Hand-over after the customer visit

The customer is a consumer electronics brand that has its products made under contract and sells them under its own name. They want a foldable camera quadcopter for hobby flyers who carry it on walks. They expect to sell 50,000 a year, and will pay at most 48 euros ex works with the battery but without the remote control.

- Folded by hand with nothing taken off, it must fit a bag compartment of 220 x 220 x 90 mm. Ready to fly it may weigh 450 g.
- It has a 7.4 V battery, changed by hand in the field. Hovering may take 48 W, and a charge must last 0.21 h, about 12.5 minutes. Full throttle must lift at least 1.5 times the weight.
- It must hold its place and height outdoors when the pilot lets go of the sticks.
- It films in full HD. The pilot turns the view from the horizon to straight down in flight.
- It must take a microSD card and charge from a micro-USB cable.
- At dusk the pilot must see which way the nose points.
- A clumsy or skidding landing can put three times the weight on one foot.
- A rotor caught in grass must not burn out its drive, and owners replace broken blades with a small cross-head screwdriver.
- It flies in dry weather, 0 to 40 °C. The battery travels by air, so UN 38.3 applies.

We would build it in our own plastics moulding and assembly shop. Our presses do not reliably fill walls under 0.8 mm. Toolroom hours are short, so every extra mould has to earn its place.

## Design

## What 48 watts allows

Hover power sets the rotor size. At the 450 g limit each of four rotors lifts 1.1 N. The ideal power is then 17.5 W in all for 192 mm rotors, and 35 W for rotors half as wide. Small rotors would need 73% efficiency from blade, motor and electronics together to stay within 48 W, which is out of reach. I take 192 mm rotors and design for 380 g.

Two pouch cells of 1.5 Ah give 7.4 x 1.5 = 11.1 Wh. At 48 W that lasts 0.23 h, so 0.21 h uses 91% of the charge.

## Large rotors on cheap motors

A 192 mm rotor turns slowly: about 4,300 rpm in hover and 5,700 at full throttle. Brushless motors could drive it directly, but each needs a three-phase controller with six switches. A brushed motor needs one switch and a diode. The price aim decides for brushed 130-size motors with a gear stage. Brush life stays open: it must be worked out in flying hours, and the customer asked how many they want.

The 11-tooth pinion and 48-tooth gear reduce by 4.36, so the motor hovers near 18,800 rpm. The rotor needs about 13 mN m in hover, against 14 rated. At full speed it needs 13 x (5,700/4,300)² = 23 mN m, against a peak of 25. Lift grows by the same square, to 1.75 times 380 g.

The peak torque puts 25/12 = 2.1 N on a tooth of the acetal gear, about 5 MPa in bending. The pinion is brass, hobbed and pressed on.

Motor and bearings share one carrier of glass-filled nylon, so one moulding fixes the 14.75 mm gear centres. The two 3 x 6 x 2 mm bearings stand 21.4 mm apart, centre to centre. The shaft has 0.3 mm of end play. Slots and vents in the tower let the motor's heat out.

## Folding four long arms against a short body

The shafts stand 198 mm apart lengthwise and 246 mm across. That leaves 6 mm between the front and rear rotor circles.

Each arm measures 107 mm from hinge to shaft, but the hinges on one side are only 69 mm apart. On one level, a folded front arm would run into the rear hinge. So the rear hinges lie 22 mm lower, and the front arms fold over them. Each arm swings 127° and ends parallel to the body. The rear arms fold last.

Fixed blades would make the folded craft 2 x (72.5 + 96) = 337 mm long if turned lengthwise, or 2 x (37.5 + 96) = 267 mm wide if turned crosswise. The blades therefore swing on posts in the hub, and the spin throws them straight. Folded, the craft is about 181 x 185 x 73 mm. The rear blades set the width.

## Holding an arm open without a latch

A 25 N spring presses an acetal cam with two 50° lobes into notches on the arm root. The notches lie 2.5° beyond the stops, so the cam keeps pushing the arm home. At 6.7 mm radius this gives 25 x 1.19 x 6.7 = 200 N mm before friction, well above the rotor's 23 N mm reaction.

The same spring holds the root flat on a 14.6 mm ring: 25 x 7.3 = 180 N mm. Full thrust tries to tip it with 1.64 N x 114 mm, less the arm's own 0.5 N at about 90 mm, which leaves about 142 N mm. The margin is modest: the spring must always keep 142/7.3 = 19.5 N.

The beam is a screwed box about 16 x 12.6 mm with 1.2 mm walls. Even if its two halves slide on each other at the seam, thrust stresses it by about 4 MPa. A 13 N landing governs, with 4 x 13/1.64 = 32 MPa against some 40 at yield.

## A camera that tilts but is not stabilised

A stabilising gimbal would break the price. One micro servo turns the camera through 90°. In line with the camera axis, the 15 mm servo would start beyond the bearing at 9.3 mm and end at 24.3 mm, but the wall is at 21.8 mm. It sits behind the camera instead and drives it through two equal 30-tooth gears. A camera of some 5 g with its weight 5 mm off the axis needs 0.25 mN m, against 10 rated. A foam washer adds friction that steadies the picture within the gears' play. Its drag comes on top, and must be chosen to suit the servo.

## A battery that is also the top of the body

The pack drops into a bay from above. Two fins run in rails and keep it upright. Two sprung hooks overlap the edge of the bay floor by 0.9 mm from below, and pressing each in by 1.3 mm frees them. The cells have 2.7 mm above them for swelling. The case is flame-retardant PC-ABS. The battery board carries the fuse, protection and a balancing charger fed by micro-USB.

The board also watches the cell temperature in flight. The motors may draw 12 A, and one blade of the plug carries 7.5 A, so each pole needs two and a four-blade plug would have none to spare. The plug has five: the middle one signals a hot pack to the flight board, which then lands the craft. The limit is set at 55 °C, 5 below the usual one for such cells.

## Sensing, lights and wires

The flight board carries the inertial sensor and barometer. It floats on four silicone grommets to keep rotor vibration out, and open-celled foam shields the barometer from draught. The GPS module lies under the top of the tail. Front lights are to be blue, rear ones yellow, on separate boards.

A shunt at each motor switch lets the processor hold the motor to 3 A. If a rotor stays blocked for 0.3 s, all four stop.

Four wires per arm leave the root through a slot that is open to the shell seam, so a finished lead is laid in with its plug on. Folding winds them round the root's boss and takes 13 mm from a loop in the body. The leads to the belly cover also have loops, so it can be lowered and unplugged.

## Few moulds, simple draws

At 50,000 a year the plastic pieces are injection moulded. Shells are ABS with 1.2 mm walls, and most faces have 0.6 to 1° of draft. The notches in the upper arm shells and the wire slots in the lower ones suit both hands, so left and right share moulds: four arm-shell moulds instead of eight. One carrier, cap and lens serve all four pods.

Hubs and blades are glass-filled nylon. The blades need two moulds because the rotors turn in opposite directions. Behind the round nose their section stays at least 0.8 mm thick to the last millimetre of chord, then tapers to 0.3 mm.

The screw holes in the front foot and the hub plates stop 0.8 mm short of the outer face. Holes 0.1 and 0.2 mm deeper would leave 0.7 and 0.6 mm, which our presses may not fill. The battery's rails start 1.8 mm thick, so that their funnelled tops keep 0.8 mm; from 1.5 mm they would thin to 0.5.

Motors, bearings, servo, camera, cells, connectors and radio modules are bought.

## Building and mending it

The upper body lies on its back. GPS, battery plug and flight board go in first. Springs, cams and finished arms drop onto the hinge posts, and four hinge screws draw the lower body down over them. The belly cover follows with camera and video module, then the propellers.

To change a blade, the owner removes one cross screw, lifts the propeller off and opens two screws.

## Check against the brief

The model does not yet contain three changes called for below: it still has the 1.2 mm ABS walls, the thin rim of the battery tray and the bare flight and battery boards.

- Folded size: met, 181 x 185 x 73 mm inside 220 x 220 x 90 mm, by hand and with nothing removed.
- Mass: not yet shown. As drawn the parts add up to about 415 g, inside 450 g, but the flight and battery boards are drawn bare, and their components have to be added; the aim is 380 g.
- 7.4 V: met, 2 x 3.7 V.
- 48 W and 0.21 h: missed as drawn. At 415 g hovering takes 48 x (415/380)^1.5 = 55 W, and the charge lasts 11.1/55 = 0.20 h; the motors also run slightly above rated torque. At 380 g both hold by estimate, which is to be tested. Saving weight comes first: 415 - 380 = 35 g, plus the weight of those components, must go before release, starting with the 1.2 mm ABS walls of body and arms. Whether these can give that much, at no less than 0.8 mm and under the landing load, has to be worked out.
- Lift: estimated at 1.75 times the weight, or 1.6 at 415 g; to be tested.
- Holding place and height: to be tested.
- Full HD and 90° of tilt: met, with 1920 x 1080 pixels and a hinge range of 0 to 90°. The picture is not stabilised.
- microSD, micro-USB and hand-changed battery: met, by a 14 x 1.6 mm slot for the 11 x 1 mm card, a 5 V socket and two releases pressed by hand.
- Nose visible at dusk: colours chosen, brightness to be tested.
- Landing: to be tested. 13 N under a rear pod puts 1.4 N m on the hinge, far above what the spring holds, so the root tips until the post and the upper lug stop it. Before release the stress in these, the beam's screw holes and the feet has to be worked out, also for a sideways skid.
- Caught rotor: to be tested with the firmware.
- Blade change: met, three screws.
- 0 to 40 °C: to be tested. The battery board reads the cell temperature while charging and in flight, and a hot pack makes the craft land. The drives are not sealed against dust; whether they need finer vents or shielded bearings has to be settled.
- UN 38.3: to be tested.
- Walls of 0.8 mm: missed at the rim of the battery tray, which is 0.5 mm thick where the ramps for the release springs cut into it. It must be thickened before its mould is cut. Inside there is only about 0.5 mm beside the cells, whose width varies, so where the missing 0.3 mm can come from has to be worked out. The blades' tapered edges, the small gears' teeth and some bevelled ends, such as those that may touch only a bearing's inner ring, are thinner than 0.8 mm too, and their filling is to be tested; gears or blades that do not fill must be moulded outside, at a higher price.
- Price: not costed; a costing against 48 euros must come before the moulds. Brushed motors, the missing gimbal and shared arm moulds serve it.

design.py (build123d, millimetres) builds the pieces and their assembly, and ends with product, the parts list, where each made piece names the folder of its shop programs. Its other words: bodies: what moves as one, the first standing still; joins: how the copies of a body hold; joints: a tree, each at 0 in the pose drawn; after: joints that move first; holds_by: the pair that keeps a setting, or hand, or load; stops: copies that meet at the end of a range; couples: gears, screws, belts and cables; followers: pushed along until they touch; springs: their two ends; cables: drawn only; order: each copy with the way it comes from, and how far; show: about six seconds of the product at work; set: formed after fitting; comes_out: pulls right out; yearly: how many are made in a year; spec: the ratings, loads, sizes and flows of such a product; turn: leaves its place by turning; aside: pushed off its place meanwhile; drives: what moves each axis; tools: tool points with their payload; balances: it walks, flies, swims or balances. Part 1 of 3:

FILE: design.py
"""Foldable camera quadcopter: nose toward -y, its left side toward +x."""
import functools
import math

from build123d import *


# ---- Mouldings
WALL = 1.2
DRAFT, DEEP_DRAFT, PIN_DRAFT = 1.0, 0.7, 0.6
SEAM_GAP, LEAD_IN, PEG_PLAY = 0.15, 0.4, 0.2
SCREW_D, SCREW_SHORT, SCREW_LONG = 1.7, 6, 8  # thread-forming
PILOT_D, CLEAR_D, SINK_D, BOSS_D, PILLAR_D = 1.4, 1.9, 3.5, 3.7, 5.4
PILOT_DEPTH = 5.6

# ---- Body: outlines are (y, z, corner radius)
BODY_HALF, CROWN_HALF, WAIST_Z, END_BULGE = 23.1, 17.3, 31.5, 0.9
TOP_Z, KEEL_Z, BELLY_Z = 71.5, 4.5, 6
FRONT_SEAM_Z, REAR_SEAM_Z = 39, 24
FLANK = [(-81.3, 65, 12), (-57, 65), (-51, 66.7), (82, 66.7, 13), (82, 9, 15), (6, 9), (2, 14.5), (-62, 14.5), (-71, 15), (-81.3, 15, 5)]
CROWN = [(-86.2, TOP_Z, 17), (-58, TOP_Z), (-53, TOP_Z), (87, TOP_Z, 18), (87, KEEL_Z, 19.5), (3.5, KEEL_Z), (0.5, BELLY_Z), (-58, BELLY_Z), (-68, 13.2), (-86.2, 13.2, 7)]
BODY_SEAM = [(-110, FRONT_SEAM_Z), (-11, FRONT_SEAM_Z, 2), (-6.5, REAR_SEAM_Z, 2), (110, REAR_SEAM_Z)]
COVE_R, COVE_DEPTH, COVE_Y = 8, 0.7, (-58, -52)  # along each shoulder; it runs out toward the nose
DECK_Z, SILL_Z, BRIDGE_Z = 35.5, 19, 14.5
BELLY_SEAM = [(-120, DECK_Z), (-63, DECK_Z, 3), (-55, SILL_Z, 5), (-14.8, SILL_Z), (-14.5, BRIDGE_Z), (-4.3, BRIDGE_Z), (-2.5, -20), (-120, -20)]
HATCH = (39, -63.5, -17)  # width, front, rear
SEAM_TABS = [(-72, FRONT_SEAM_Z), (12, REAR_SEAM_Z), (66, REAR_SEAM_Z)]
VENT_D, VENT_PITCH, VENT_COLUMNS = 1.1, 2.8, (-9.5, -6, 6, 9.5)
KEEL_VENTS_Y, BELLY_VENTS_Y, VENT_ROWS = 13, -43, 10
GILLS_LEFT, GILLS_RIGHT, GILL_W = (-42.5, -39.5, -24.5, -21.5, -18.5, -15.5), (-22, -19, -16), 1.2
CARD_Y, CARD_Z, CARD_SLOT = -38.5, 11.4, (14, 1.6)  # microSD, 11 x 1
BELLY_SCREWS = [(17.4, -66.5, DECK_Z), (-17.4, -66.5, DECK_Z), (0, -9.5, BRIDGE_Z)]
FOOT_Y, FOOT_SIZE = -52, (29, 10)
FOOT_PEGS, FOOT_PEG_D = [(11.6, -2.3), (-11.6, -2.3)], 2  # its one screw lies between the servo's ribs

# ---- Arm hinges
HINGE_X, HINGE_Y = 37.5, 34.5
FRONT, REAR = -1, 1
ROOT_Z = {FRONT: 33.9, REAR: 11.7}
SEAM_Z = {FRONT: FRONT_SEAM_Z, REAR: REAR_SEAM_Z}
ROOT_H, ROOT_D, ROOT_PLAY = 12.6, 16.4, 0.25
SWEEP = 37
FOLD = 90 + SWEEP
LUG_HALF, LUG_TIP, LUG_ABOVE, LUG_BELOW, LUG_BLEND, BLEND_X = 10.2, 49, 20.2, 6.9, 7.5, 30
POST_D, POST_SPIGOT, POST_PLAY, LUG_BOSS_D, SEAT_RING_D = 6.6, 0.8, 0.2, 9, (12.2, 14.6)
HINGE_SCREW_D, HINGE_SCREW_L, HINGE_PILOT_D, HINGE_CLEAR_D, HINGE_SINK_D, HINGE_HEAD_BELOW = 2.6, 12, 2.15, 2.8, 5.3, 2.3
CAM_D, CAM_T, CAM_SKIRT, CAM_CUP, CAM_FLOOR = 15.4, 1.2, (1, 3.2), (11.1, 1.3), 1  # skirt: wall, height; cup: across, deep
CAM_KEY, CAM_KEY_R, CAM_KEY_PLAY = 1.8, 6.3, 0.15
CAM_LOBE, LOBE_R, LOBE_FLANK, LOBE_LAND = 1.2, 6.7, 50, 10  # height, mean radius, the flank's slope there, the tip in degrees
LOBE_RAMP = math.degrees(CAM_LOBE / math.tan(math.radians(LOBE_FLANK)) / LOBE_R)
NOTCH_BEYOND, ROOT_ROOF = 2.5, 2.6  # each notch lies so many degrees past its stop, and the cam presses the arm home
CAM_ANGLE = (90 - SWEEP) / 2
CAM_LIFT = CAM_LOBE * NOTCH_BEYOND / LOBE_RAMP
CAM_ABOVE, CAM_SEAT = ROOT_H + CAM_LIFT, CAM_FLOOR - CAM_CUP[1]
DETENT_SPRING = dict(wire=1, outer=9.2, active_coils=2, free_length=9.5, fitted_length=round(LUG_ABOVE - WALL - CAM_ABOVE - CAM_SEAT, 2))  # 25 N fitted

# ---- Arms: x runs outward from the rotor shaft, z from the middle of the light
ARM_L = 107
POD_Z = {FRONT: 39, REAR: 28.5}
BEAM_END_Z = {FRONT: -6.6, REAR: -15.8}
BEAM_SEAM_H, BEAM_SLOPE_X = 6.1, (-95, -22)
BEAM_ROWS = [(-ARM_L, 7.9, 1), (-95, 7.9, 1), (-39, 8.7, 1), (-36, 8.8, 0), (-29, 9, 0), (-22, 9.9, 0), (-14, 9.9, 0)]  # x, half width, fluted
BEAM_EDGE, BEAM_LOW_EDGE, FLUTE = 2.3, 1.6, 1.1
BEAM_SCREWS_X, BEAM_HEAD_H, BEAM_SEAT_H, TROUGH = (-81, -43), 4, 5.4, (46, 5.6, 0.5)
POD_SEAM = {FRONT: [(0, -1.3), (2.5, 0)], REAR: [(0, -9), (8, 0)]}
POD_WAIST = {FRONT: -0.7, REAR: -4.5}
POD_HALF, POD_CROWN_HALF, POD_TIP = 14.1, 11, 16.5
POD_FLANK = [(-14.8, -10, 1), (0, -12.8, 40), (14, -8.6, 2.5), (14, 7.2), (0, 12.4, 34), (-14.8, 8.4)]
POD_CROWN = [(-17.5, -11.4, 2.4), (0, -15.3, 44), (POD_TIP, -10.4, 4), (POD_TIP, 8.4), (0, 15.4, 34), (-17.5, 10.6)]
POD_MIDDLE = [(-17.5, -11.4, 2.4), (0, -14.8, 50), (17, -11.5, 4), (17, 8.4), (0, 15.4, 34), (-17.5, 10.6)]
TOWER = [(-26.5, -10.1, 8), (9.8, -10.1, 9.9), (9.8, 10.1, 9.9), (-26.5, 10.1, 8)]
TOWER_Z, TOWER_EDGE, TOWER_HOLE_D, TUBE_RIB_ANGLES = 22.3, 1.8, 9, (0, 115, -115)
COLLAR_D, COLLAR_Z, MOTOR_RIB_Z, MOTOR_RIBS_X, BOSS_RECESS = 11.2, 12.5, 9, (-18.6, -7.6), (7, 0.3)
SUMP_Z, SUMP_EDGE = {FRONT: -13.9, REAR: -15.9}, 2.2
SLOT_W, SIDE_SLOT_X, SIDE_SLOT_Z, END_SLOT_Z, END_SLOT_ANGLE = 3.2, -12.5, 13, 7.5, 45
CAP_X, CAP_Z = 10.3, 5.6
CAP_PEGS, CAP_PEG_D, CAP_HEAD = [(12.6, 5), (12.6, -5)], 1.6, (2.6, 0.6)
POD_SCREWS, POD_HEAD_Z = [(x, y) for x in (-11.3, 11.3) for y in (-10.8, 10.8)], -9.3
LENS_SIZE, LENS_R, LENS_PROUD, LENS_BACK_X = (20.2, 6.2), 2, 1.3, POD_TIP - WALL - 0.15
LEG_X, LEG_TOP, LEG_SOLE, LEG_T, LEG_TOE, LEG_PEG_Y = -1.4, 15, 11.5, 6.6, 1.6, 4.6
LEG_GUSSET, LEG_GUSSETS_Y = 2.2, (-6.5, 0, 6.5)
ARM_WIRE_D, WIRE_SLOT, GRIP_X, GRIP_GAP = 1, (76, 2.4), -91, 0.8  # slot: degrees to each side, depth

# ---- Rotor drives
MODULE, PINION_TEETH, GEAR_TEETH, TOOTH_SHIFT, BACKLASH = 0.5, 11, 48, 0.4, 0.05
MOTOR_X = -MODULE * (PINION_TEETH + GEAR_TEETH) / 2
MOTOR_D, MOTOR_FLATS, MOTOR_L, MOTOR_BOSS, MOTOR_REAR_BOSS, MOTOR_SHAFT_D = 20.1, 15.1, 25, (6.15, 1.7), 2.3, 2  # the 130 frame
MOTOR_SHAFT_L, MOTOR_SCREW_Y, MOTOR_TAG_X = 5.6, 5.5, -1.2  # cut to length and tapped M1.6 to order
CARRIER_Z, TUBE_D, TUBE_TOP = -7.4, 8.8, 16
MOTOR_Z = CARRIER_Z + WALL
BEARING_BORE, BEARING_D, BEARING_W = 3, 6, 2  # MR63
SPACER_D = 5
GEAR_Z, GEAR_W, PINION_Z, PINION_W, PINION_CHAMFER = -10.8, 2.5, -11.7, 3.6, 0.3
GEAR_RIM_R, GEAR_BEVEL = 9.7, 13  # the rim's inner radius, and the slope of its underside in degrees
SHAFT_D, SHAFT_HEAD, KNURL_D, KNURL_L, CROSS_HOLE_D = BEARING_BORE - 0.01, (4.4, 0.9), 3.1, 3.2, 1.8
PRESS, PINION_PRESS = 0.04, 0.02
LIGHT_BOARD, LIGHT_BOARD_X = (14.4, 9.6, 0.8), 10.4

# ---- Rotors: z from the underside of the hub
HUB_Z = {FRONT: 25, REAR: 28}
HUB_L, HUB_W, HUB_FLOOR, HUB_GAP, HUB_H = 27.8, 9.2, 1.8, 4.5, 9
NECK_D, NECK_L, HUB_BORE, CROSS_Z, SHAFT_TOP = 6.2, 8.7, 3.05, 3.4, 5.8
PIVOT_X, PIVOT_D, EYE_D, EYE_PLAY, EYE_END_PLAY = 9.3, 5.2, 9.2, 0.2, 0.2
BLADE_ROWS = [  # x from the pivot, leading edge y and z, trailing edge y and z, thickness
    (5.5, 3.8, 0.9, -3.8, -0.9, 2.2), (9, 6.8, 2, -6.6, -1.9, 2), (13.5, 9, 2.8, -9.6, -2.7, 1.8), (18.5, 9.8, 3.2, -12.4, -3.2, 1.7)]
BLADE_OUTER_ROWS = [BLADE_ROWS[-1], (26, 9.7, 3.2, -12.2, -2.9, 1.5), (45, 8, 3, -10.6, -1.8, 1.3), (66, 5.7, 2.9, -8.7, -0.7, 1.2), (86.5, 3.5, 2.9, -6.9, 0.5, 1.1)]
BLADE_CAMBER, BLADE_TIP_R = 0.05, 2
TRAILING_EDGE, TAIL_L, TAIL_T = 0.3, 1, 0.9  # the last of the chord tapers from the least wall that fills
AEROFOIL = [(0.015, 0.3), (0.05, 0.57), (0.13, 0.85), (0.3, 1), (0.5, 0.97), (0.7, 0.88)]  # share of the chord from the nose, share of the thickness
BLADE_SWING = (-98, 98)

# ---- Camera
TILT_Y, TILT_Z, TILT_RANGE = -76.4, 23.5, 90
DRUM_D, DRUM_HALF, SNOUT_D, SNOUT_L, NOTCH_W = 16.4, 7.2, 13.4, 10.6, 15
TRUNNION_D, TRUNNION_FLAT, JOURNAL_X, TILT_GEAR_X, TILT_GEAR_W, TILT_TEETH = 4, 1.4, (8, 9.3), 9.9, 2.6, 30
SERVO_Y = TILT_Y + MODULE * TILT_TEETH
SERVO_X, SERVO_SIZE = (-6, 9), (16, 8.2)
BRACKET_Z, BRACKET_SCREW_X, BRACKET_CHEEK = 32.5, 17.8, 13.4
CAMERA_PEGS, CAMERA_PEG_D = [(-1.5, 6.1), (-1.5, -6.1)], 1.6
DRAG_WASHER = (10.2, TRUNNION_D + 0.1, 1.2)  # squeezed to 0.8
SENSOR, LENS_BARREL_D = (8.6, 8.6, 5), 8.6  # M7 lens in its holder

# ---- Battery
BAY_HALF, BAY_Z, BAY_LIP_Z, SKIRT_HIGH, SKIRT_LOW = 21.3, 40.3, 66.5, 61, 43.5
BAY_FRONT, BAY_REAR, SKIRT_STEP = (-43.5, -44.5, -49.3), (36.1, 37.5, 42.9), (-10, -6.5)  # y at the floor, the lip and 10 above it
BAY_GAP = 0.35
TRAY_WALL, TRAY_HALF, TRAY_RIM, TRAY_NECK, TRAY_END_PLAY = 1.1, BAY_HALF - 0.25, 60.9, (16.6, -16), (0.4, 0.6)  # neck: half width, and the y where it begins
GUIDE_Y, GUIDE_X, GUIDE_TOP, GUIDE_PLAY = 34.6, (17.3, 20), 58.3, 0.15  # the groove in each rear corner of the bay
LATCH_Y, LATCH_Z, LATCH_SIZE, LATCH_FACE_X, LATCH_BACK_X, LATCH_TRAVEL = 8.5, 53, (14.8, 6.4), 24.6, 19, 1.3
LATCH_LEG_W, LATCH_SLOT, HOOK_X, CATCH_PLAY = 8, (17.3, 20.5), 21.4, 0.3
LATCH_PLATE, LATCH_POCKET_W, LATCH_SEAT_X, LATCH_SEAT_W, RAMP_X = (15.2, 10), 16, LATCH_BACK_X - LATCH_TRAVEL, 6, 16.2
LIP_X, LIP_T, LIP_HALF_GAP, LIP_Z = 19.4, 1.2, 6.6, 47  # two lips of the tray stop each release, so that its spring leaves the cover's skirt unloaded
WING_W, WING_H, WING_BACK_X, WING_ROOT, WING_LEAD, WING_SHUT_OFF = 3, 1.8, LIP_X - 1, LIP_HALF_GAP - 0.3, 0.7, 5  # a wing at each corner of the release bears on them
BUTTON_BACK_X = LIP_X + LIP_T + LATCH_TRAVEL + 0.1  # the button's ends clear the lips when it is pressed
LATCH_SPRING = dict(wire=0.5, outer=4.2, active_coils=4, free_length=7, fitted_length=5.6)  # 3.8 N fitted
KEY_Y, KEY_SIZE, KEY_TRAVEL = -25, (12.4, 8.4), 0.3
KEY_FLANGE_Z = TOP_Z - WALL - 0.3  # clear of the cover, so that the switch is never held down
LAMPS_Y, LAMP_D = [-12.6 + 6.2 * k for k in range(4)], 2
USB_X, USB_Y, USB_Z, USB_WINDOW = 21.4, 21.7, 64.4, (8.6, 3.4)  # micro-USB B
CELL, CELL_Y = (30, 62, 9), 3.1  # 903062; 2.7 under the board, so that the pair can swell by 12%
LINER, LINER_Y = (28, 52, 1), 6.5
THERMISTOR, THERMISTOR_AT = (10, 4, 0.5), (6, -22.5)
PACK_BOARD, PACK_BOARD_Y, PACK_BOARD_Z = (42, 72, 1), -4, 62.1
PACK_SCREW_X, PACK_SCREWS_Y, PACK_PEG_Y, PACK_REST_Y, PACK_PILOT_DEPTH = 18.6, (-13, 29.3), -8, -30, 4.4  # beside the cells
PACK_SCREWS = [(s * PACK_SCREW_X, y) for y in PACK_SCREWS_Y for s in (1, -1)]
CONTACT_Y, CONTACT_BODY, CONTACT_EAR_X, CONTACT_PITCH = -36.5, (14, 6), 11, 2.5
CONTACT_BLADE, CONTACT_FLOAT, SOCKET_TOP = (0.6, 3.2, 5.9), 1.2, BAY_Z + TRAY_WALL + 7

# ---- Boards
FLIGHT_BOARD, FLIGHT_BOARD_Y, FLIGHT_BOARD_Z = (40, 68, 1.2), 2.5, 33.5
FLIGHT_SCREWS = [(x, y) for x in (-16.5, 16.5) for y in (-28, 33)]
GROMMET_D, GROMMET_FLANGE, GROMMET_SQUEEZE, WASHER_HEAD = (3, 4, 6), 1, 0.2, (5, 0.4)  # bore, groove, flange
FLIGHT_SCREW_Z = FLIGHT_BOARD_Z - FLIGHT_BOARD[2] - GROMMET_FLANGE + GROMMET_SQUEEZE
BAROMETER, BAROMETER_FOAM = (5, -6.5), (6, 6, 3)
VIDEO_BOARD, VIDEO_X, VIDEO_Y, VIDEO_Z, VIDEO_HOLES = (35, 32, 1), -1.5, -31.6, 12.5, [(14, -12.4), (-13.5, 12.1)]  # the card's end lies flush with the skin
VIDEO_SCREWS = [(VIDEO_X + x, VIDEO_Y + y) for x, y in VIDEO_HOLES]
GPS_BOARD, GPS_Y, GPS_Z, GPS_SCREWS = (31, 22, 1), 55, 63.5, [(12.6, 55), (-12.6, 55)]
PLUG_PITCH, ARM_PLUGS = 2.5, [(x, y) for y in (-16, 22) for x in (16, -16)]  # JST XH
SUPPLY_PADS, VIDEO_PLUG, SERVO_PLUG, GPS_PLUG, RADIO_PLUG = [(2.8, -26.5), (-2.8, -26.5)], (8.8, -28.3), (-8.8, -28.3), (0, 33.2), (16.3, 11.5)
CELL_PADS, PACK_PADS = [(x, -36) for x in (-16.5, 10, 16.5)], [(3.4, -36), (-3.4, -36)]  # cells: minus, plus, middle; pack: plus, minus
THERMISTOR_PADS = [(18.4, -20.7), (18.4, -24.3)]
LIGHT_PAD_Y, SIGNAL_PITCH = 4.6, 1.25  # Molex PicoBlade
ANTENNA_D, ANTENNAS = 3.5, [((14, 17, 8.7), 58), ((-14, 46, 8.7), 24)]  # feed point and length: half a wave at 2.44 GHz for control, at 5.8 GHz for video


# ======== Features
def slope(degrees):
    return math.tan(math.radians(degrees))


def between(x, a, b):
    """The value at x on the straight line through the points a and b."""
    return a[1] + (b[1] - a[1]) * (x - a[0]) / (b[0] - a[0])


def turns(corners):
    """Each corner with its radius and the directions in which the outline comes and goes."""
    points = [Vector(*c[:2]) for c in corners]
    for c, a, b, d in zip(corners, points[-1:] + points, points, points[1:] + points[:1]):
        yield b, c[2] if len(c) > 2 else 0, (b - a).normalized(), (d - b).normalized()


def inset(corners, by):
    """The same outline, further in."""
    hand = math.copysign(1, sum(a[0] * b[1] - a[1] * b[0] for a, b in zip(corners, corners[1:] + corners[:1])))
    out = []
    for at, r, come, go in turns(corners):
        p = at + Vector(0, 0, hand).cross(come + go) * (by / (1 + come.dot(go)))
        out.append((p.X, p.Y, r and max(r - math.copysign(1, hand * come.cross(go).Z) * by, 0.2)))
    return out


def corner_points(corners):
    """For each corner: the start, middle and end of its arc, or the corner itself."""
    for at, r, come, go in turns(corners):
        half = math.radians(come.get_angle(go)) / 2
        yield [at - come * r * math.tan(half), at + (go - come).normalized() * r * (1 / math.cos(half) - 1), at + go * r * math.tan(half)] if r else [at]


def outline(corners, place):
    """A closed wire through corners (u, v, radius); place(u, v) sets it in space."""
    ends, edges = [[place(p.X, p.Y) for p in points] for points in corner_points(corners)], []
    for this, following in zip(ends, ends[1:] + ends[:1]):
        if len(this) > 1:
            edges.append(Edge.make_three_point_arc(*this))
        edges.append(Edge.make_line(this[-1], following[0]))
    return Wire(edges)


def oblong(w, h, r=0, at=(0, 0)):
    return [(at[0] + i * w / 2, at[1] + j * h / 2, r) for i, j in ((-1, -1), (1, -1), (1, 1), (-1, 1))]


def stack(corners, levels, on=Plane.XY):
    """A ruled loft of one outline through levels (height, inset)."""
    return Solid.make_loft([outline(inset(corners, by), lambda u, v: on.from_local_coords((u, v, z))) for z, by in levels], ruled=True)


def pad(corners, start, end, draft=0.0, on=Plane.XY):
    """An extrusion that narrows from start to end by its draft."""
    return stack(corners, [(start, 0), (end, abs(end - start) * slope(draft))], on)


def rod(at, d, start, end, draft=0.0, on=Plane.XY):
    """A round pin or hole, d across at start, that narrows toward end by its draft."""
    base = Plane(on.from_local_coords((*at[:2], start)), x_dir=on.x_dir, z_dir=on.z_dir * math.copysign(1, end - start))
    length = abs(end - start)
    return Solid.make_cone(d / 2, d / 2 - length * slope(draft), length, base) if draft else Solid.make_cylinder(d / 2, length, base)


def peg(at, d, start, end, on=Plane.XY):
    """A pin with a lead-in at its end."""
    shoulder = end - math.copysign(LEAD_IN, end - start)
    return united(rod(at, d, start, shoulder, on=on), rod(at, d, shoulder, end, 30, on))


def block(x0, x1, y0, y1, z0, z1):
    return Solid.make_box(abs(x1 - x0), abs(y1 - y0), abs(z1 - z0), Plane((min(x0, x1), min(y0, y1), min(z0, z1))))


def united(*solids):
    return solids[0].fuse(*solids[1:]).clean()


def both_sides(*solids):
    return [*solids, *(s.mirror(Plane.YZ) for s in solids)]


def cut(solids):
    add(solids, mode=Mode.SUBTRACT)


ACROSS = Plane.YZ  # (y, z), extruded along x
ALONG = Plane((0, 0, 0), x_dir=(1, 0, 0), z_dir=(0, -1, 0))  # (x, z), extruded along -y


def gear_face(teeth, shift=0.0):
    """Involute teeth of 20 degrees; one stands on +x."""
    pitch, angle = MODULE * teeth / 2, math.radians(20)
    base, tip, root = pitch * math.cos(angle), pitch + MODULE * (1 + shift), pitch - MODULE * (1.25 - shift)
    involute = lambda a: math.tan(a) - a
    half = lambda r: (MODULE * (math.pi / 2 + 2 * shift * math.tan(angle)) - BACKLASH) / (2 * pitch) + involute(angle) - involute(math.acos(min(base / r, 1)))
    low, edges = max(root, base), []
    for k in range(teeth):
        at = lambda r, a: Vector(r * math.cos(a + k * math.tau / teeth), r * math.sin(a + k * math.tau / teeth))
        radii = (low, (low + tip) / 2, tip)
        for way in (-1, 1):
            edges.append(Edge.make_three_point_arc(*(at(r, way * half(r)) for r in radii)))
            if root < low:
                edges.append(Edge.make_line(at(root, way * half(low)), at(low, way * half(low))))
        edges.append(Edge.make_three_point_arc(at(tip, -half(tip)), at(tip, 0), at(tip, half(tip))))
        edges.append(Edge.make_three_point_arc(at(root, half(low)), at(root, math.pi / teeth), at(root, math.tau / teeth - half(low))))
    return Face(Wire(edges))


# ======== Body. side: 1 for what leaves its mould upward, -1 downward
def flank_x(z, side=1):
    return BODY_HALF - side * (z - WAIST_Z) * slope(DEEP_DRAFT)


def cove(wall=0.0):
    """The hollow along the left shoulder."""
    flank_z = FLANK[3][1]
    upper, lower = Vector(CROWN_HALF, 0, TOP_Z), Vector(flank_x(flank_z), 0, flank_z)
    centre = (upper + lower) / 2 + (lower - upper).normalized().cross(Vector(0, 1, 0)) * (COVE_R - COVE_DEPTH)
    at, d = (centre.X, centre.Z), 2 * (COVE_R + wall)
    return united(rod(at, d, -COVE_Y[1], -CROWN[3][0], on=ALONG), rod(at, d, -COVE_Y[1], -COVE_Y[0], 16, ALONG))


@functools.cache
def hull(side, wall=0.0):
    """The body's outer form, or with wall the room in it."""
    def section(corners, by, x, bulge=0):
        leaning = [(y + math.copysign(1, y) * (bulge - side * (z - SEAM_Z[REAR if y > 0 else FRONT]) * slope(DRAFT)) * (abs(y) > 80), z, *r) for y, z, *r in corners]
        return outline(inset(leaning, by), lambda y, z: Vector(x(z), y, z))

    mitre = wall * slope(22.5)
    flanks = [section(FLANK, mitre, lambda z: s * (flank_x(z, side) - wall)) for s in (-1, 1)]
    crowns = [section(CROWN, wall, lambda z: s * (CROWN_HALF - mitre), END_BULGE * (s == 0)) for s in (-1, 0, 1)]
    form = united(Solid.make_loft(crowns), Solid.make_loft([flanks[0], crowns[0]], True), Solid.make_loft([crowns[2], flanks[1]], True))
    return form.cut(*both_sides(cove(wall))) if side > 0 else form


@functools.cache
def lug(end, side, wall=0.0):
    """The left hinge block, blended into the flank."""
    top, bottom, seam = ROOT_Z[end] + LUG_ABOVE - wall, ROOT_Z[end] - LUG_BELOW + wall, SEAM_Z[end]

    def section(x, grow=0.0, narrow=0.0, sink=0.0):
        half = lambda z: LUG_HALF - wall + grow - narrow - side * (z - seam) * slope(DRAFT)
        z1, z0 = top + grow - sink, bottom - grow * (end == FRONT) + sink / 2
        upper, lower = 2 - sink * 0.7 - wall * 0.5, 1.2 - sink * 0.3 - wall * 0.4
        right = [(half(z0) - lower, z0), (half(z0 + lower), z0 + lower), (half(z1 - upper), z1 - upper), (half(z1) - upper, z1)]
        return outline(right + [(-y, z) for y, z in right[::-1]], lambda y, z: Vector(x + flank_x(z, side) - flank_x(seam, side), end * HINGE_Y + y, z))

    r = LUG_BLEND + wall
    blend = [(BLEND_X - r * math.sin(a), LUG_BLEND + wall - r * math.cos(a)) for a in map(math.radians, (80, 60, 40, 20, 0))]
    tip = LUG_TIP - wall
    nose = [section(BLEND_X), section(tip - 4), section(tip - 1.8, 0, 0.9), section(tip, 0, 3.2, 1.7 - wall * 0.6)]
    return united(Solid.make_loft([section(CROWN_HALF - 2, blend[0][1]), section(*blend[0])], True), Solid.make_loft([section(*b) for b in blend]), Solid.make_loft(nose, True))


@functools.cache
def body_form(side, wall=0.0):
    return united(hull(side, wall), *both_sides(lug(FRONT, side, wall), lug(REAR, side, wall)))


def beside_seam(side):
    """All above (1) or below (-1) the seam between the upper and the lower body."""
    return pad(BODY_SEAM + [(110, WAIST_Z + side * 70), (-110, WAIST_Z + side * 70)], -75, 75, on=ACROSS)


def belly_space(grow=0.0):
    return pad(inset(BELLY_SEAM, -grow), -80, 80, on=ACROSS)


def forks():
    """The gaps in which the arms swing; their two ends are the open and the folded stop."""
    out = []
    for end in (FRONT, REAR):
        seam, a = SEAM_Z[end], math.radians(SWEEP)
        half = BEAM_ROWS[0][1] + 0.02 + abs(seam - ROOT_Z[end] - BEAM_SEAM_H) * slope(DEEP_DRAFT)
        heel = half * (1 - math.sin(a)) / math.cos(a)
        plan = [(HINGE_X + x, end * (HINGE_Y + y)) for x, y in ((-half, heel), (22, heel + (22 + half) * math.tan(a)), (22, -22), (-half, -22))]
        levels = (ROOT_Z[end] - ROOT_PLAY, seam, ROOT_Z[end] + ROOT_H + ROOT_PLAY)
        out.append(stack(plan, [(z, abs(z - seam) * slope(DEEP_DRAFT)) for z in levels]))
    return both_sides(*out)


def stop_ribs(side):
    """They close each lug's wall to a hollow post where the open arm bears on it; below, a web ties that to the hinge's boss."""
    face, wedge, out = ROOT_D / 2 + 0.5, BEAM_ROWS[0][1] + 0.2, []
    plan = [(-3.5, face), (1.2, face), (3.2, wedge), (5, wedge), (5, face + 1), (-2.4, face + 1), (-2, 16.4), (-3, 16.6)]
    for end in (FRONT, REAR):
        ribs = [pad([(x, end * y) for x, y in plan], SEAM_Z[end], SEAM_Z[end] + side * 22, -PIN_DRAFT)]
        if side < 0:
            ribs.append(pad(oblong(1, 5, at=(-1.5, end * (face - 2.2))), ROOT_Z[end] - 0.6, ROOT_Z[end] - LUG_BELOW, -PIN_DRAFT))
        out += [Location((HINGE_X, end * HINGE_Y, 0), (0, 0, end * SWEEP)) * rib & lug(end, side, WALL / 2) for rib in ribs]
    return both_sides(*out)


def bay_y(ends, z):
    return between(z, (BAY_Z, ends[0]), (BAY_LIP_Z, ends[1]))


def bay_profile(floor):
    return [(BAY_FRONT[2], BAY_LIP_Z + 10), (BAY_FRONT[1], BAY_LIP_Z), *floor, (BAY_REAR[1], BAY_LIP_Z), (BAY_REAR[2], BAY_LIP_Z + 10)]


def skirt_space(grow=0.0):
    """What the battery's cover takes of the body, seen from the side."""
    floor = [(bay_y(BAY_FRONT, SKIRT_HIGH), SKIRT_HIGH, 1.2), (SKIRT_STEP[0], SKIRT_HIGH, 2), (SKIRT_STEP[1], SKIRT_LOW, 2), (bay_y(BAY_REAR, SKIRT_LOW), SKIRT_LOW, 2)]
    return pad(inset(bay_profile(floor), -grow), -60, 60, on=ACROSS)


def bay(grow=0.0):
    profile = inset(bay_profile([(BAY_FRONT[0], BAY_Z), (BAY_REAR[0], BAY_Z)]), -grow)
    return Solid.make_loft([outline(profile, lambda y, z: Vector(s * (BAY_HALF + grow + (z - BAY_Z) * slope(PIN_DRAFT)), y, z)) for s in (-1, 1)], True)


def bay_guides():
    """A hook rail in each rear corner: the battery's fins run in them, and keep it upright against the drag of its plug."""
    (inner, web), front, rear = GUIDE_X, GUIDE_Y - 1.8, BAY_REAR[1] + 0.2
    lean = (GUIDE_TOP - BAY_Z) * slope(PIN_DRAFT)
    plan = lambda by, flare=0.0: [(inner + by, front + by), (BAY_HALF - by, front + by), (BAY_HALF - by, rear), (web + by, rear), (web + by, GUIDE_Y - by - flare), (inner + by, GUIDE_Y - by - flare)]
    rail = Solid.make_loft([outline(corners, lambda x, y: Vector(x, y, z)) for corners, z in ((plan(0), BAY_Z - 0.1), (plan(lean * 0.85), GUIDE_TOP - 2.7), (plan(lean, 0.6), GUIDE_TOP))], True)
    sill = pad(oblong(1, rear - front, at=(BAY_HALF, (front + rear) / 2)), BAY_Z - 0.1, SKIRT_LOW, PIN_DRAFT)
    return both_sides(united(rail, sill) & bay(WALL / 2))


def latch_slots():
    """The hooks pass through these; both ends are chamfered."""
    half, flare = LATCH_LEG_W / 2 + 0.4, 0.7
    side = [(half, BAY_Z - WALL - 1), (half, BAY_Z - flare), (half + 2 * flare, BAY_Z + flare)]
    return both_sides(pad([(LATCH_Y + y, z) for y, z in side] + [(LATCH_Y - y, z) for y, z in side[::-1]], *LATCH_SLOT, on=ACROSS))


HINGES = [(s * HINGE_X, end * HINGE_Y, ROOT_Z[end], s, end) for end in (FRONT, REAR) for s in (1, -1)]


def cam_place(x, y, z, s, end):
    return Location((x, y, z + CAM_ABOVE), (0, 0, -s * end * CAM_ANGLE))


def pilot(at, face, toward, depth=PILOT_DEPTH):
    """The hole for a thread-forming screw."""
    return rod(at, PILOT_D, face, face + math.copysign(depth, toward), PIN_DRAFT)


def screw_bosses(places, face, root):
    """Bosses from face to root, each with the pilot hole for a thread-forming screw."""
    add([rod(p, BOSS_D, face, root, -DRAFT) for p in places])
    cut([pilot(p, face, root - face) for p in places])


def make_upper_body():
    with BuildPart() as part:
        add(body_form(1))
        cut(body_form(1, WALL).cut(bay(WALL)))
        cut(beside_seam(-1))
        cut([bay(), skirt_space()])
        cut(forks())
        add(stop_ribs(1) + bay_guides())
        for x, y, z, s, end in HINGES:  # hinge posts, and the ribs that key the detent cams
            roof, shoulder, tip = z + LUG_ABOVE - WALL / 2, z + ROOT_H + ROOT_PLAY, z - ROOT_PLAY - POST_SPIGOT
            levels = [(shoulder - z - CAM_ABOVE + h, by) for h, by in ((0, LEAD_IN), (0.6, 0), (roof - shoulder, -0.06))]
            ribs = [cam_place(x, y, z, s, end) * stack(oblong(CAM_KEY, 5, at=(0, way * (CAM_KEY_R + 2.5))), levels) for way in (1, -1)]
            clip = lug(end, 1, WALL / 2) if s > 0 else lug(end, 1, WALL / 2).mirror(Plane.YZ)
            add([rod((x, y), POST_D - 2 * (shoulder - tip) * slope(PIN_DRAFT), tip, roof, -PIN_DRAFT), *(rib & clip for rib in ribs)])
            cut(rod((x, y), HINGE_PILOT_D, tip, roof - 1.5, PIN_DRAFT))
        floor, seat = BAY_Z - WALL, FLIGHT_BOARD_Z + GROMMET_FLANGE
        screw_bosses([(s * CONTACT_EAR_X, CONTACT_Y) for s in (1, -1)], FLIGHT_BOARD_Z, floor + 0.3)
        for p in FLIGHT_SCREWS:  # each screw bottoms on a spigot, so that its grommet stays soft
            add([rod(p, WASHER_HEAD[0], seat, floor + 0.3, -DRAFT), rod(p, GROMMET_D[0], seat, FLIGHT_SCREW_Z)])
            cut(pilot(p, FLIGHT_SCREW_Z, 1, SCREW_SHORT + 1.6))
        screw_bosses(GPS_SCREWS, GPS_Z + GPS_BOARD[2], TOP_Z - WALL / 2)
        cut(latch_slots())
        cut(pad(inset(oblong(*CONTACT_BODY, at=(0, CONTACT_Y)), -0.2), floor - 1, BAY_Z + 1))
    return part.part


def hinge_sinks():
    return [rod((x, y), HINGE_SINK_D, z - HINGE_HEAD_BELOW, z - LUG_BELOW - 1, -DRAFT) for x, y, z, *_ in HINGES]


def belly_pilots():
    return [pilot(p, p[2] - 0.5, 1, PILOT_DEPTH + 0.5) for p in BELLY_SCREWS]


def hatch():
    return pad(oblong(HATCH[0], HATCH[2] - HATCH[1], 1.5, (0, (HATCH[1] + HATCH[2]) / 2)), SILL_Z - 1, DECK_Z + WALL + 0.5, -DRAFT)


def vents(y, z):
    return [rod((x, y + k * VENT_PITCH), VENT_D, z - 1, z + WALL + 0.5) for x in VENT_COLUMNS for k in range(VENT_ROWS)]


def make_lower_body():
    with BuildPart() as part:
        add(body_form(-1))
        cut(body_form(-1, WALL).cut(belly_space(WALL)))
        cut(beside_seam(1))
        cut(belly_space())
        cut(forks())
        add(stop_ribs(-1))
        cut(hatch())
        for x, y, z, *_ in HINGES:  # the detent spring holds each arm flat on a ring, against the moment of its thrust
            seat, floor = z - ROOT_PLAY - POST_SPIGOT, z - LUG_BELOW + WALL / 2
            add([rod((x, y), LUG_BOSS_D, z, floor, -DRAFT), rod((x, y), SEAT_RING_D[1], z, floor, -PIN_DRAFT) - rod((x, y), SEAT_RING_D[0], z, floor, PIN_DRAFT)])
            cut([rod((x, y), POST_D - 0.15, seat, z, -8), rod((x, y), HINGE_CLEAR_D, seat, z - LUG_BELOW)])
        cut(hinge_sinks())
        add([rod(p, BOSS_D + 0.3, p[2] + WALL / 2, p[2] + PILOT_DEPTH + 1, DRAFT) for p in BELLY_SCREWS])
        cut(belly_pilots())
        for y, z in SEAM_TABS:  # tabs that line up the upper body
            inner = flank_x(z) - WALL - 0.15
            add(both_sides(pad([(inner - 1.4, z + 2), (inner - 0.4, z + 2), (inner, z + 1), (inner, z), (inner + 0.7, z), (inner + 0.5, z - 4), (inner - 1.5, z - 4)], -y - 0.6, -y + 0.6, on=ALONG) & block(0, 30, y - 1, y + 1, z - 0.01, z + 3),
                           pad(oblong(2, 1.2, at=(inner - 0.5, y)), z, z - 22, -PIN_DRAFT) & hull(-1, WALL / 2) - belly_space(WALL / 2)))
        for (x, y, z), length in ANTENNAS:  # saddles
            add([pad(oblong(ANTENNA_D + 2, 2, at=(x, y + along)), z - 0.4, KEEL_Z + WALL / 2, -DRAFT) for along in (2.5, length / 2 - 2.5)])
            cut(rod((x, z), ANTENNA_D + 0.05, -y, -y - length / 2, on=ALONG))
        cut(vents(KEEL_VENTS_Y, KEEL_Z))
    return part.part


def camera_notch():
    """The lens swings in this: a slot down the nose and along the chin."""
    r = NOTCH_W / 2
    face = pad([(-r - 0.3, BELLY_Z), (r + 0.3, BELLY_Z), (r, TILT_Z + r, r - 0.2), (-r, TILT_Z + r, r - 0.2)], -TILT_Y + 7.5, 95, on=ALONG)
    chin = pad([(-r, -95), (r, -95), (r, TILT_Y + r, r - 0.2), (-r, TILT_Y + r, r - 0.2)], TILT_Z - 3, BELLY_Z, -DRAFT)
    return [face, chin]


def gills():
    top = BRIDGE_Z - 3.6
    return [pad(oblong(8, GILL_W, at=(s * (CROWN_HALF + 4.2), y)), top, 0, -DRAFT) for s, ys in ((1, GILLS_LEFT), (-1, GILLS_RIGHT)) for y in ys]


def card_slot():
    return pad(oblong(*CARD_SLOT, at=(CARD_Y, CARD_Z)), -CROWN_HALF - 0.6, -BODY_HALF - 2, -DRAFT, ACROSS)


def belly_sinks():
    return [rod(p, SINK_D, p[2] - WALL, 0, -PIN_DRAFT) for p in BELLY_SCREWS]


def journal(y, face, root, width):
    """Half of the left trunnion's bearing, with a lead-in at its face."""
    way = math.copysign(1, root - face)
    return stack(oblong(JOURNAL_X[1] - JOURNAL_X[0], width, at=(sum(JOURNAL_X) / 2, y)), [(face, 0.25), (face + way * 0.6, 0), (root, -abs(root - face) * slope(PIN_DRAFT))])


def make_belly_cover():
    inside = hull(-1, WALL / 2)
    with BuildPart() as part:
        add(hull(-1))
        cut(hull(-1, WALL))
        add(belly_space(-SEAM_GAP), mode=Mode.INTERSECT)
        add([rod(p, PILLAR_D, p[2], 0, -PIN_DRAFT) & inside for p in BELLY_SCREWS])
        cut(belly_sinks() + [rod(p, CLEAR_D, p[2] + 1, p[2] - 2) for p in BELLY_SCREWS])
        journals = both_sides(journal(TILT_Y, TILT_Z, BELLY_Z, 8))
        bed = TILT_Z - SERVO_SIZE[1] / 2
        cradle = [(SERVO_Y - 5.4, 0), (SERVO_Y + 13.4, 0), (SERVO_Y + 13.1, bed + 2.5), (SERVO_Y + 12.1, bed + 2.5), (SERVO_Y + 12.1, bed), (SERVO_Y - 4.1, bed), (SERVO_Y - 4.1, bed + 2.5), (SERVO_Y - 5.1, bed + 2.5)]
        ribs = [Solid.make_loft([outline(cradle, lambda y, z: Vector(x + s * (0.5 + (bed + 2.5 - z) * slope(PIN_DRAFT)), y, z)) for s in (-1, 1)], True) for x in (SERVO_X[0] + 2.4, SERVO_X[1] - 2.4)]
        posts = [rod((s * BRACKET_SCREW_X, TILT_Y), BOSS_D, TILT_Z, BELLY_Z, -DRAFT) for s in (1, -1)] + [rod(p, BOSS_D, VIDEO_Z, 0, -DRAFT) for p in VIDEO_SCREWS]
        ribs += [pad(oblong(1, 2.6, at=(x, SERVO_Y + 10.2)), bed + 2.5, 0, -PIN_DRAFT) for x in (SERVO_X[0] - 0.55, SERVO_X[1] + 0.55)]
        add([feature & inside for feature in journals + ribs + posts])
        cut([pilot((s * BRACKET_SCREW_X, TILT_Y), TILT_Z, -1) for s in (1, -1)] + [pilot(p, VIDEO_Z, -1) for p in VIDEO_SCREWS])
        cut(rod((TILT_Y, TILT_Z), TRUNNION_D + 0.2, -11, 11, on=ACROSS))
        cut(camera_notch())
        cut(gills() + [card_slot()])
        cut(vents(BELLY_VENTS_Y, BELLY_Z))
        cut([rod((x, FOOT_Y + y), d, BELLY_Z - 1, BELLY_Z + WALL + 0.5) for x, y, d in [(0, 0, CLEAR_D), *((*p, FOOT_PEG_D + PEG_PLAY) for p in FOOT_PEGS)]])
    return part.part


def make_front_foot():
    with BuildPart() as part:
        with BuildSketch(Plane.XY.offset(BELLY_Z)):
            RectangleRounded(*FOOT_SIZE, 1.8)
        extrude(amount=-BELLY_Z, taper=9)
        chamfer(part.edges().group_by(Axis.Z)[0], 0.4)
        cut(pad(inset(oblong(*FOOT_SIZE, 1.8), WALL), BELLY_Z, WALL, 9))
        add([rod((0, 0), BOSS_D, BELLY_Z, WALL / 2, -DRAFT), pad(oblong(1, FOOT_SIZE[1] - 3, at=(0, 0)), BELLY_Z - 3, WALL / 2, -DRAFT)])
        add([feature for p in FOOT_PEGS for feature in (rod(p, FOOT_PEG_D + 0.8, BELLY_Z, WALL / 2, -DRAFT), peg(p, FOOT_PEG_D, BELLY_Z, BELLY_Z + WALL + LEAD_IN))])
        cut(pilot((0, 0), BELLY_Z, -1, SCREW_SHORT - WALL + 0.4))
    return part.part


def lobes(inner, outer):
    """The cam's two lobes, or a pair of notches, hanging from z = 0. Their flanks are radial, so that they bear along their whole length."""
    def section(z, half, by):
        return outline([(x, way * x * slope(half)) for x, way in ((inner + by, -1), (outer - by, -1), (outer - by, 1), (inner + by, 1))], lambda x, y: Vector(x, y, z))

    return both_sides(Solid.make_loft([section(0, LOBE_LAND / 2 + LOBE_RAMP, 0), section(-CAM_LOBE, LOBE_LAND / 2, 0.05)], True))


def make_detent_cam():
    """Its skirt reaches the key ribs while the spring is still free."""
    (wall, height), (cup_d, cup_depth) = CAM_SKIRT, CAM_CUP
    top = CAM_T + height
    with BuildPart() as part:
        add([rod((0, 0), CAM_D, 0, top, PIN_DRAFT), rod((0, 0), cup_d, 0, -cup_depth, DRAFT), *lobes(cup_d / 2 - 0.5, CAM_D / 2 - 0.3)])
        cut([rod((0, 0), CAM_D - 2 * wall - 0.2, CAM_T, top, -PIN_DRAFT), rod((0, 0), DETENT_SPRING["outer"] + 0.2, CAM_SEAT, CAM_T, -DRAFT)])
        cut([stack(oblong(CAM_KEY + CAM_KEY_PLAY, 4, at=(0, way * (CAM_KEY_R + 1.8))), [(0, 0), (top - 0.6, -0.04), (top, -LEAD_IN)]) for way in (1, -1)])
        cut(rod((0, 0), POST_D + 0.4, -cup_depth, 0))
    return part.part

# ======== Camera: pieces lie about the tilt axis
def make_camera_half(s):
    """s: 1 for the left half, whose trunnion carries the gear."""
    with BuildPart() as part:
        add(stack(oblong(DRUM_D, DRUM_D, DRUM_D / 2 - 0.05), [(0, 0), (s * (DRUM_HALF - 1.5), 0.1), (s * DRUM_HALF, 1.4)], ACROSS))
        with BuildSketch(Plane.XY):
            Polygon((0, 0), (SNOUT_D / 2, 0), (SNOUT_D / 2, 0.7 - SNOUT_L), (SNOUT_D / 2 - 0.7, -SNOUT_L), (0, -SNOUT_L), align=None)
        revolve(axis=Axis.Y)
        split(bisect_by=Plane.YZ, keep=Keep.TOP if s > 0 else Keep.BOTTOM)
        add(peg((0, 0), TRUNNION_D, s * (DRUM_HALF - 1), s * (TILT_GEAR_X + TILT_GEAR_W if s > 0 else JOURNAL_X[1] + 0.3), on=ACROSS))
        if s > 0:
            add(rod((0, 0), TRUNNION_D + 2, DRUM_HALF - 1, JOURNAL_X[0] - 0.03, on=ACROSS))  # the drag washer presses this collar on its journal
            cut(block(TILT_GEAR_X, 20, TRUNNION_FLAT, 5, -5, 5))
        cut(camera_room(s))
        if s > 0:
            add([peg(p, CAMERA_PEG_D - PEG_PLAY, 0, -1.8, ACROSS) for p in CAMERA_PEGS])
        else:
            cut([rod(p, CAMERA_PEG_D, 0, -2.4, on=ACROSS) for p in CAMERA_PEGS])
    return part.part


def camera_room(s):
    """The pocket for the sensor and its lens, and the ribbon's way out."""
    pocket = pad(oblong(SENSOR[2] + 0.1, SENSOR[1] + 0.1, at=(1.5, 0)), s * (SENSOR[0] / 2 + 0.05), -s, -PIN_DRAFT, ACROSS)
    ribbon = pad([(3.5, -2.2), (9, -6), (8.4, -6.9), (3.5, -3.5)], s * 3.3, -s, -PIN_DRAFT, ACROSS)
    return [pocket, ribbon, rod((0, 0), LENS_BARREL_D + 0.1, 0, SNOUT_L + 1, on=ALONG), rod((0, 0), SNOUT_D - 3, SNOUT_L - 0.8, SNOUT_L + 1, on=ALONG)]


def make_camera_module():
    """It looks along +z."""
    with BuildPart() as part:
        with Locations((0, 0, -1.5)):
            Box(*SENSOR)
        add(rod((0, 0), LENS_BARREL_D, 0, SNOUT_L - 0.5))
        cut([rod((0, 0), LENS_BARREL_D - 1, SNOUT_L - 0.5, SNOUT_L - 0.8), rod((0, 0), LENS_BARREL_D - 2, SNOUT_L - 0.8, SNOUT_L - 1.5, 45)])
        with Locations((0, 0, SNOUT_L - 4.2)):
            Sphere(3.4)
    return part.part


def make_drag_washer():
    """Takes up the camera's end play, and holds it by friction within the play of its gears."""
    return make_ring(*DRAG_WASHER)


def make_tilt_gear():
    with BuildPart() as part:
        extrude(gear_face(TILT_TEETH), TILT_GEAR_W, dir=(0, 0, 1))
        with BuildSketch():
            Circle(TRUNNION_D / 2 - PRESS)
            with Locations((TRUNNION_FLAT + 1, 0)):
                Rectangle(2, TRUNNION_D, mode=Mode.SUBTRACT)
        extrude(amount=TILT_GEAR_W, mode=Mode.SUBTRACT)
        with BuildSketch(Plane.XY.offset(TILT_GEAR_W)):
            Circle(5.5)
            Circle(3.3, mode=Mode.SUBTRACT)
        extrude(amount=-TILT_GEAR_W / 2, mode=Mode.SUBTRACT)
    return part.part


def make_servo_case():
    with BuildPart() as part:
        add(pad(oblong(*SERVO_SIZE, 0.6, (SERVO_SIZE[0] / 2 - 4, 0)), *SERVO_X, on=ACROSS))
        cut(rod((0, 0), TRUNNION_D + 0.1, SERVO_X[1] - 5, SERVO_X[1], on=ACROSS))
    return part.part


def make_servo_output():
    with BuildPart() as part:
        add(rod((0, 0), TRUNNION_D, SERVO_X[1] - 5, TILT_GEAR_X + TILT_GEAR_W, on=ACROSS))
        cut(block(TILT_GEAR_X, 20, -5, 5, TRUNNION_FLAT, 5))
    return part.part


def make_camera_bracket():
    """Caps the two journals and holds the servo down."""
    top, cheek, reach = BRACKET_Z - TILT_Z, BRACKET_CHEEK, SERVO_Y - TILT_Y
    with BuildPart() as part:
        hat = [(cheek, 0), (BRACKET_SCREW_X + 2.6, 0), (BRACKET_SCREW_X + 2.6, WALL), (cheek + WALL + 0.1, WALL), (cheek + WALL - 0.1, top + WALL)]
        hat = hat + [(-x, z) for x, z in hat[::-1]] + [(0.2 - cheek, top), (cheek - 0.2, top)]
        add(Solid.make_loft([outline(hat, lambda x, z: Vector(x, s * (4.2 - z * slope(DRAFT)), z)) for s in (-1, 1)], True))
        add([pad(oblong(13, 22, 1, (1.5, 14)), top, top + WALL), block(0, cheek + 0.6, reach - 2.5, reach + 2.5, top, top + WALL)])
        add(pad(oblong(WALL, 5, at=(cheek, reach)), top, 1, PIN_DRAFT))  # keeps the servo's gear on its shaft
        add(both_sides(journal(0, 0, top, 7)))
        add([pad(oblong(1, 8, at=(x, reach + 4)), SERVO_SIZE[1] / 2, top, -DRAFT) for x in (-3, 6)])
        cut(rod((0, 0), TRUNNION_D + 0.2, -11, 11, on=ACROSS))
        cut([rod((s * BRACKET_SCREW_X, 0), CLEAR_D, -1, 2) for s in (1, -1)])
    return part.part


# ======== Battery
def cover_windows():
    """The openings in the cover's flanks: the two releases and the charging socket."""
    releases = both_sides(pad(inset(oblong(*LATCH_SIZE, 2, (LATCH_Y, LATCH_Z)), -0.15), BODY_HALF - 2.5, BODY_HALF + 1, on=ACROSS))
    w, h = USB_WINDOW[0] / 2, USB_WINDOW[1] / 2
    socket = [(USB_Y + y, USB_Z + z, 0.5) for y, z in ((-w, -h), (w, -h), (w, h - 1.2), (w - 1.1, h), (1.1 - w, h), (-w, h - 1.2))]
    return releases + [pad(socket, BODY_HALF - 2.5, BODY_HALF + 1, on=ACROSS)]


def make_battery_cover():
    edge = SKIRT_HIGH + BAY_GAP
    ends = [bay_y(e, SKIRT_HIGH) + way * (BAY_GAP + WALL) for e, way in ((BAY_FRONT, 1), (BAY_REAR, -1))]
    room = [(ends[0] + 0.2, TOP_Z), (ends[0], edge), (ends[0] - 9, edge), (ends[0] - 9, 30), (ends[1] + 9, 30), (ends[1] + 9, edge), (ends[1], edge), (ends[1] - 0.2, TOP_Z)]
    with BuildPart() as part:
        add(hull(1))
        cut(hull(1, WALL) & pad(room, -30, 30, on=ACROSS))
        add(skirt_space(-BAY_GAP), mode=Mode.INTERSECT)
        add([rod(p, BOSS_D, SWITCH_Z, TOP_Z, -DRAFT) & hull(1, WALL / 2) for p in PACK_SCREWS])
        cut([pilot(p, SWITCH_Z, 1, PACK_PILOT_DEPTH) for p in PACK_SCREWS])
        cut(cover_windows())
        cut([pad(inset(oblong(*KEY_SIZE, 2, (0, KEY_Y)), -0.2), TOP_Z - 2, TOP_Z + 1), *(rod((0, y), LAMP_D, TOP_Z - 2, TOP_Z + 1) for y in LAMPS_Y)])
    return part.part


def tray_form(wall=0.0):
    def plan(z):
        lean = (z - BAY_Z) * slope(PIN_DRAFT)
        x, neck, step = TRAY_HALF + lean, TRAY_NECK[0] + lean, TRAY_NECK[1] + lean
        left = [(x, bay_y(BAY_FRONT, z) + TRAY_END_PLAY[0], 1.5), (x, step, 0), (neck, step, 0), (neck, bay_y(BAY_REAR, z) - TRAY_END_PLAY[1], 0)]
        return outline(inset(left + [(-u, v, r) for u, v, r in left[::-1]], wall), lambda u, v: Vector(u, v, z))

    return Solid.make_loft([plan(BAY_Z + wall), plan(TRAY_RIM + bool(wall))], True)


RAMP_Z = LATCH_Z + 2.6


def spring_ramps():
    """What is cut from the two spring seats: as the tray goes into the cover, these slopes meet the free springs and close them."""
    top = TRAY_RIM + 1
    x = between(top, (RAMP_Z, LATCH_SEAT_X), (TRAY_RIM, RAMP_X))
    side = lambda z, u: [(u, LATCH_Y - LATCH_SEAT_W / 2 - (z - RAMP_Z) * slope(3)), (30, LATCH_Y - LATCH_SEAT_W / 2 - (z - RAMP_Z) * slope(3)),
                         (30, LATCH_Y + LATCH_SEAT_W / 2 + (z - RAMP_Z) * slope(3)), (u, LATCH_Y + LATCH_SEAT_W / 2 + (z - RAMP_Z) * slope(3))]
    return both_sides(Solid.make_loft([outline(side(z, u), lambda a, b: Vector(a, b, z)) for z, u in ((RAMP_Z, LATCH_SEAT_X), (top, x))], True))


def guide_fin():
    """It runs in the bay's left hook rail."""
    def plan(z, tip=0.0):
        lean = (z - BAY_Z) * slope(PIN_DRAFT)
        x, y0, y1 = GUIDE_X[1] - 0.3 + lean - 2 * tip, GUIDE_Y + GUIDE_PLAY - lean + tip, bay_y(BAY_REAR, z) - GUIDE_PLAY
        return outline([(TRAY_NECK[0] - 2 - lean, y0), (x, y0), (x, y1), (TRAY_NECK[0] - 2 - lean, y1)], lambda u, v: Vector(u, v, z))

    return Solid.make_loft([plan(BAY_Z, 0.4), plan(BAY_Z + 1.5), plan(TRAY_RIM)], True)


def make_battery_tray():
    """Holds the cells and the socket, and carries the board on six ears, through four of which it is screwed to the cover."""
    floor, neck = BAY_Z + TRAY_WALL, TRAY_NECK[0]
    across = lambda x0, x1, y0, y1: oblong(x1 - x0, y1 - y0, at=((x0 + x1) / 2, (y0 + y1) / 2))
    with BuildPart() as part:
        add(tray_form())
        fins = [pad(across(neck - 0.6, BAY_HALF, y - 0.7, y + 0.7), TRAY_RIM, BAY_Z, PIN_DRAFT) for y in (LATCH_Y + way * (LATCH_POCKET_W / 2 + 0.7) for way in (1, -1))]
        seat = pad(across(neck - 0.6, LATCH_SEAT_X, LATCH_Y - LATCH_SEAT_W / 2, LATCH_Y + LATCH_SEAT_W / 2), RAMP_Z, BAY_Z, PIN_DRAFT)  # it also ends the release's travel
        lips = [pad(across(LIP_X, LIP_X + LIP_T, *sorted(LATCH_Y + way * y for y in (LIP_HALF_GAP, LATCH_POCKET_W / 2 + 0.7))), TRAY_RIM, LIP_Z, PIN_DRAFT) for way in (1, -1)]
        add(both_sides(*fins, *lips, seat, guide_fin(), block(neck, LATCH_SEAT_X, LATCH_Y - LATCH_SEAT_W / 2, LATCH_Y + LATCH_SEAT_W / 2, RAMP_Z, TRAY_RIM)))
        cut([tray_form(TRAY_WALL), *spring_ramps()])
        ears = [across(neck - 0.8, TRAY_HALF, TRAY_NECK[1] - 0.8, PACK_PEG_Y + 2), across(neck - 0.8, TRAY_HALF, PACK_SCREWS_Y[1] - 3, GUIDE_Y + 0.6), across(TRAY_HALF - 0.8, TRAY_HALF + 0.2, PACK_REST_Y - 3, PACK_REST_Y + 3)]
        add(both_sides(*(pad(ear, TRAY_RIM, PACK_BOARD_Z, DRAFT) for ear in ears), peg((PACK_SCREW_X, PACK_PEG_Y), CLEAR_D - 0.1, PACK_BOARD_Z, SWITCH_Z + LEAD_IN)))
        cut([rod(p, CLEAR_D, TRAY_RIM, PACK_BOARD_Z) for p in PACK_SCREWS])
        add(pad(oblong(2 * BAY_HALF - 1.6, 1, at=(0, CELL_Y - CELL[1] / 2 - 0.8)), floor + 5, floor - 0.3, -DRAFT))
        fence = oblong(*CONTACT_BODY, at=(0, CONTACT_Y))
        add(pad(oblong(2 * CONTACT_EAR_X - 2, CONTACT_BODY[1] + 2.2, at=(0, CONTACT_Y)), floor, floor + 1.5) - pad(inset(fence, -0.1), floor, floor + 3))
        screw_bosses([(s * CONTACT_EAR_X, CONTACT_Y) for s in (1, -1)], SOCKET_TOP - WALL, floor - 0.3)
        cut(pad(inset(fence, 0.4), BAY_Z - 1, floor + 1))
    return part.part


def lip_face(z):
    """The inner face of the tray's left lips."""
    return LIP_X + (TRAY_RIM - z) * slope(PIN_DRAFT)


def wing_gaps():
    """On each side of the release, between its upper and its lower wing: open from the back as far as the button's end."""
    width = 2.2
    middle = WING_ROOT - (BUTTON_BACK_X - LATCH_BACK_X) * slope(WING_SHUT_OFF) + width / 2
    return [pad(oblong(width, LATCH_PLATE[1] - 2 * WING_H, at=(LATCH_Y + way * middle, LATCH_Z)), LATCH_BACK_X, BUTTON_BACK_X, WING_SHUT_OFF, ACROSS) for way in (1, -1)]


def lip_rebates():
    """The tray's lips slide up through these; each wing has a lead-in at its lower edge."""
    low, high = LATCH_Z - LATCH_PLATE[1] / 2, LATCH_Z + LATCH_PLATE[1] / 2
    wings = [(lip_face(z + h) - lead, z + h) for z in (low, high - WING_H) for h, lead in ((0, LEAD_IN), (WING_LEAD, 0), (WING_H, 0))]
    side = wings + [(BUTTON_BACK_X, high), (BUTTON_BACK_X, low)]
    return [pad(side, way * WING_ROOT - LATCH_Y, way * LATCH_POCKET_W / 2 - LATCH_Y, on=ALONG) for way in (1, -1)]
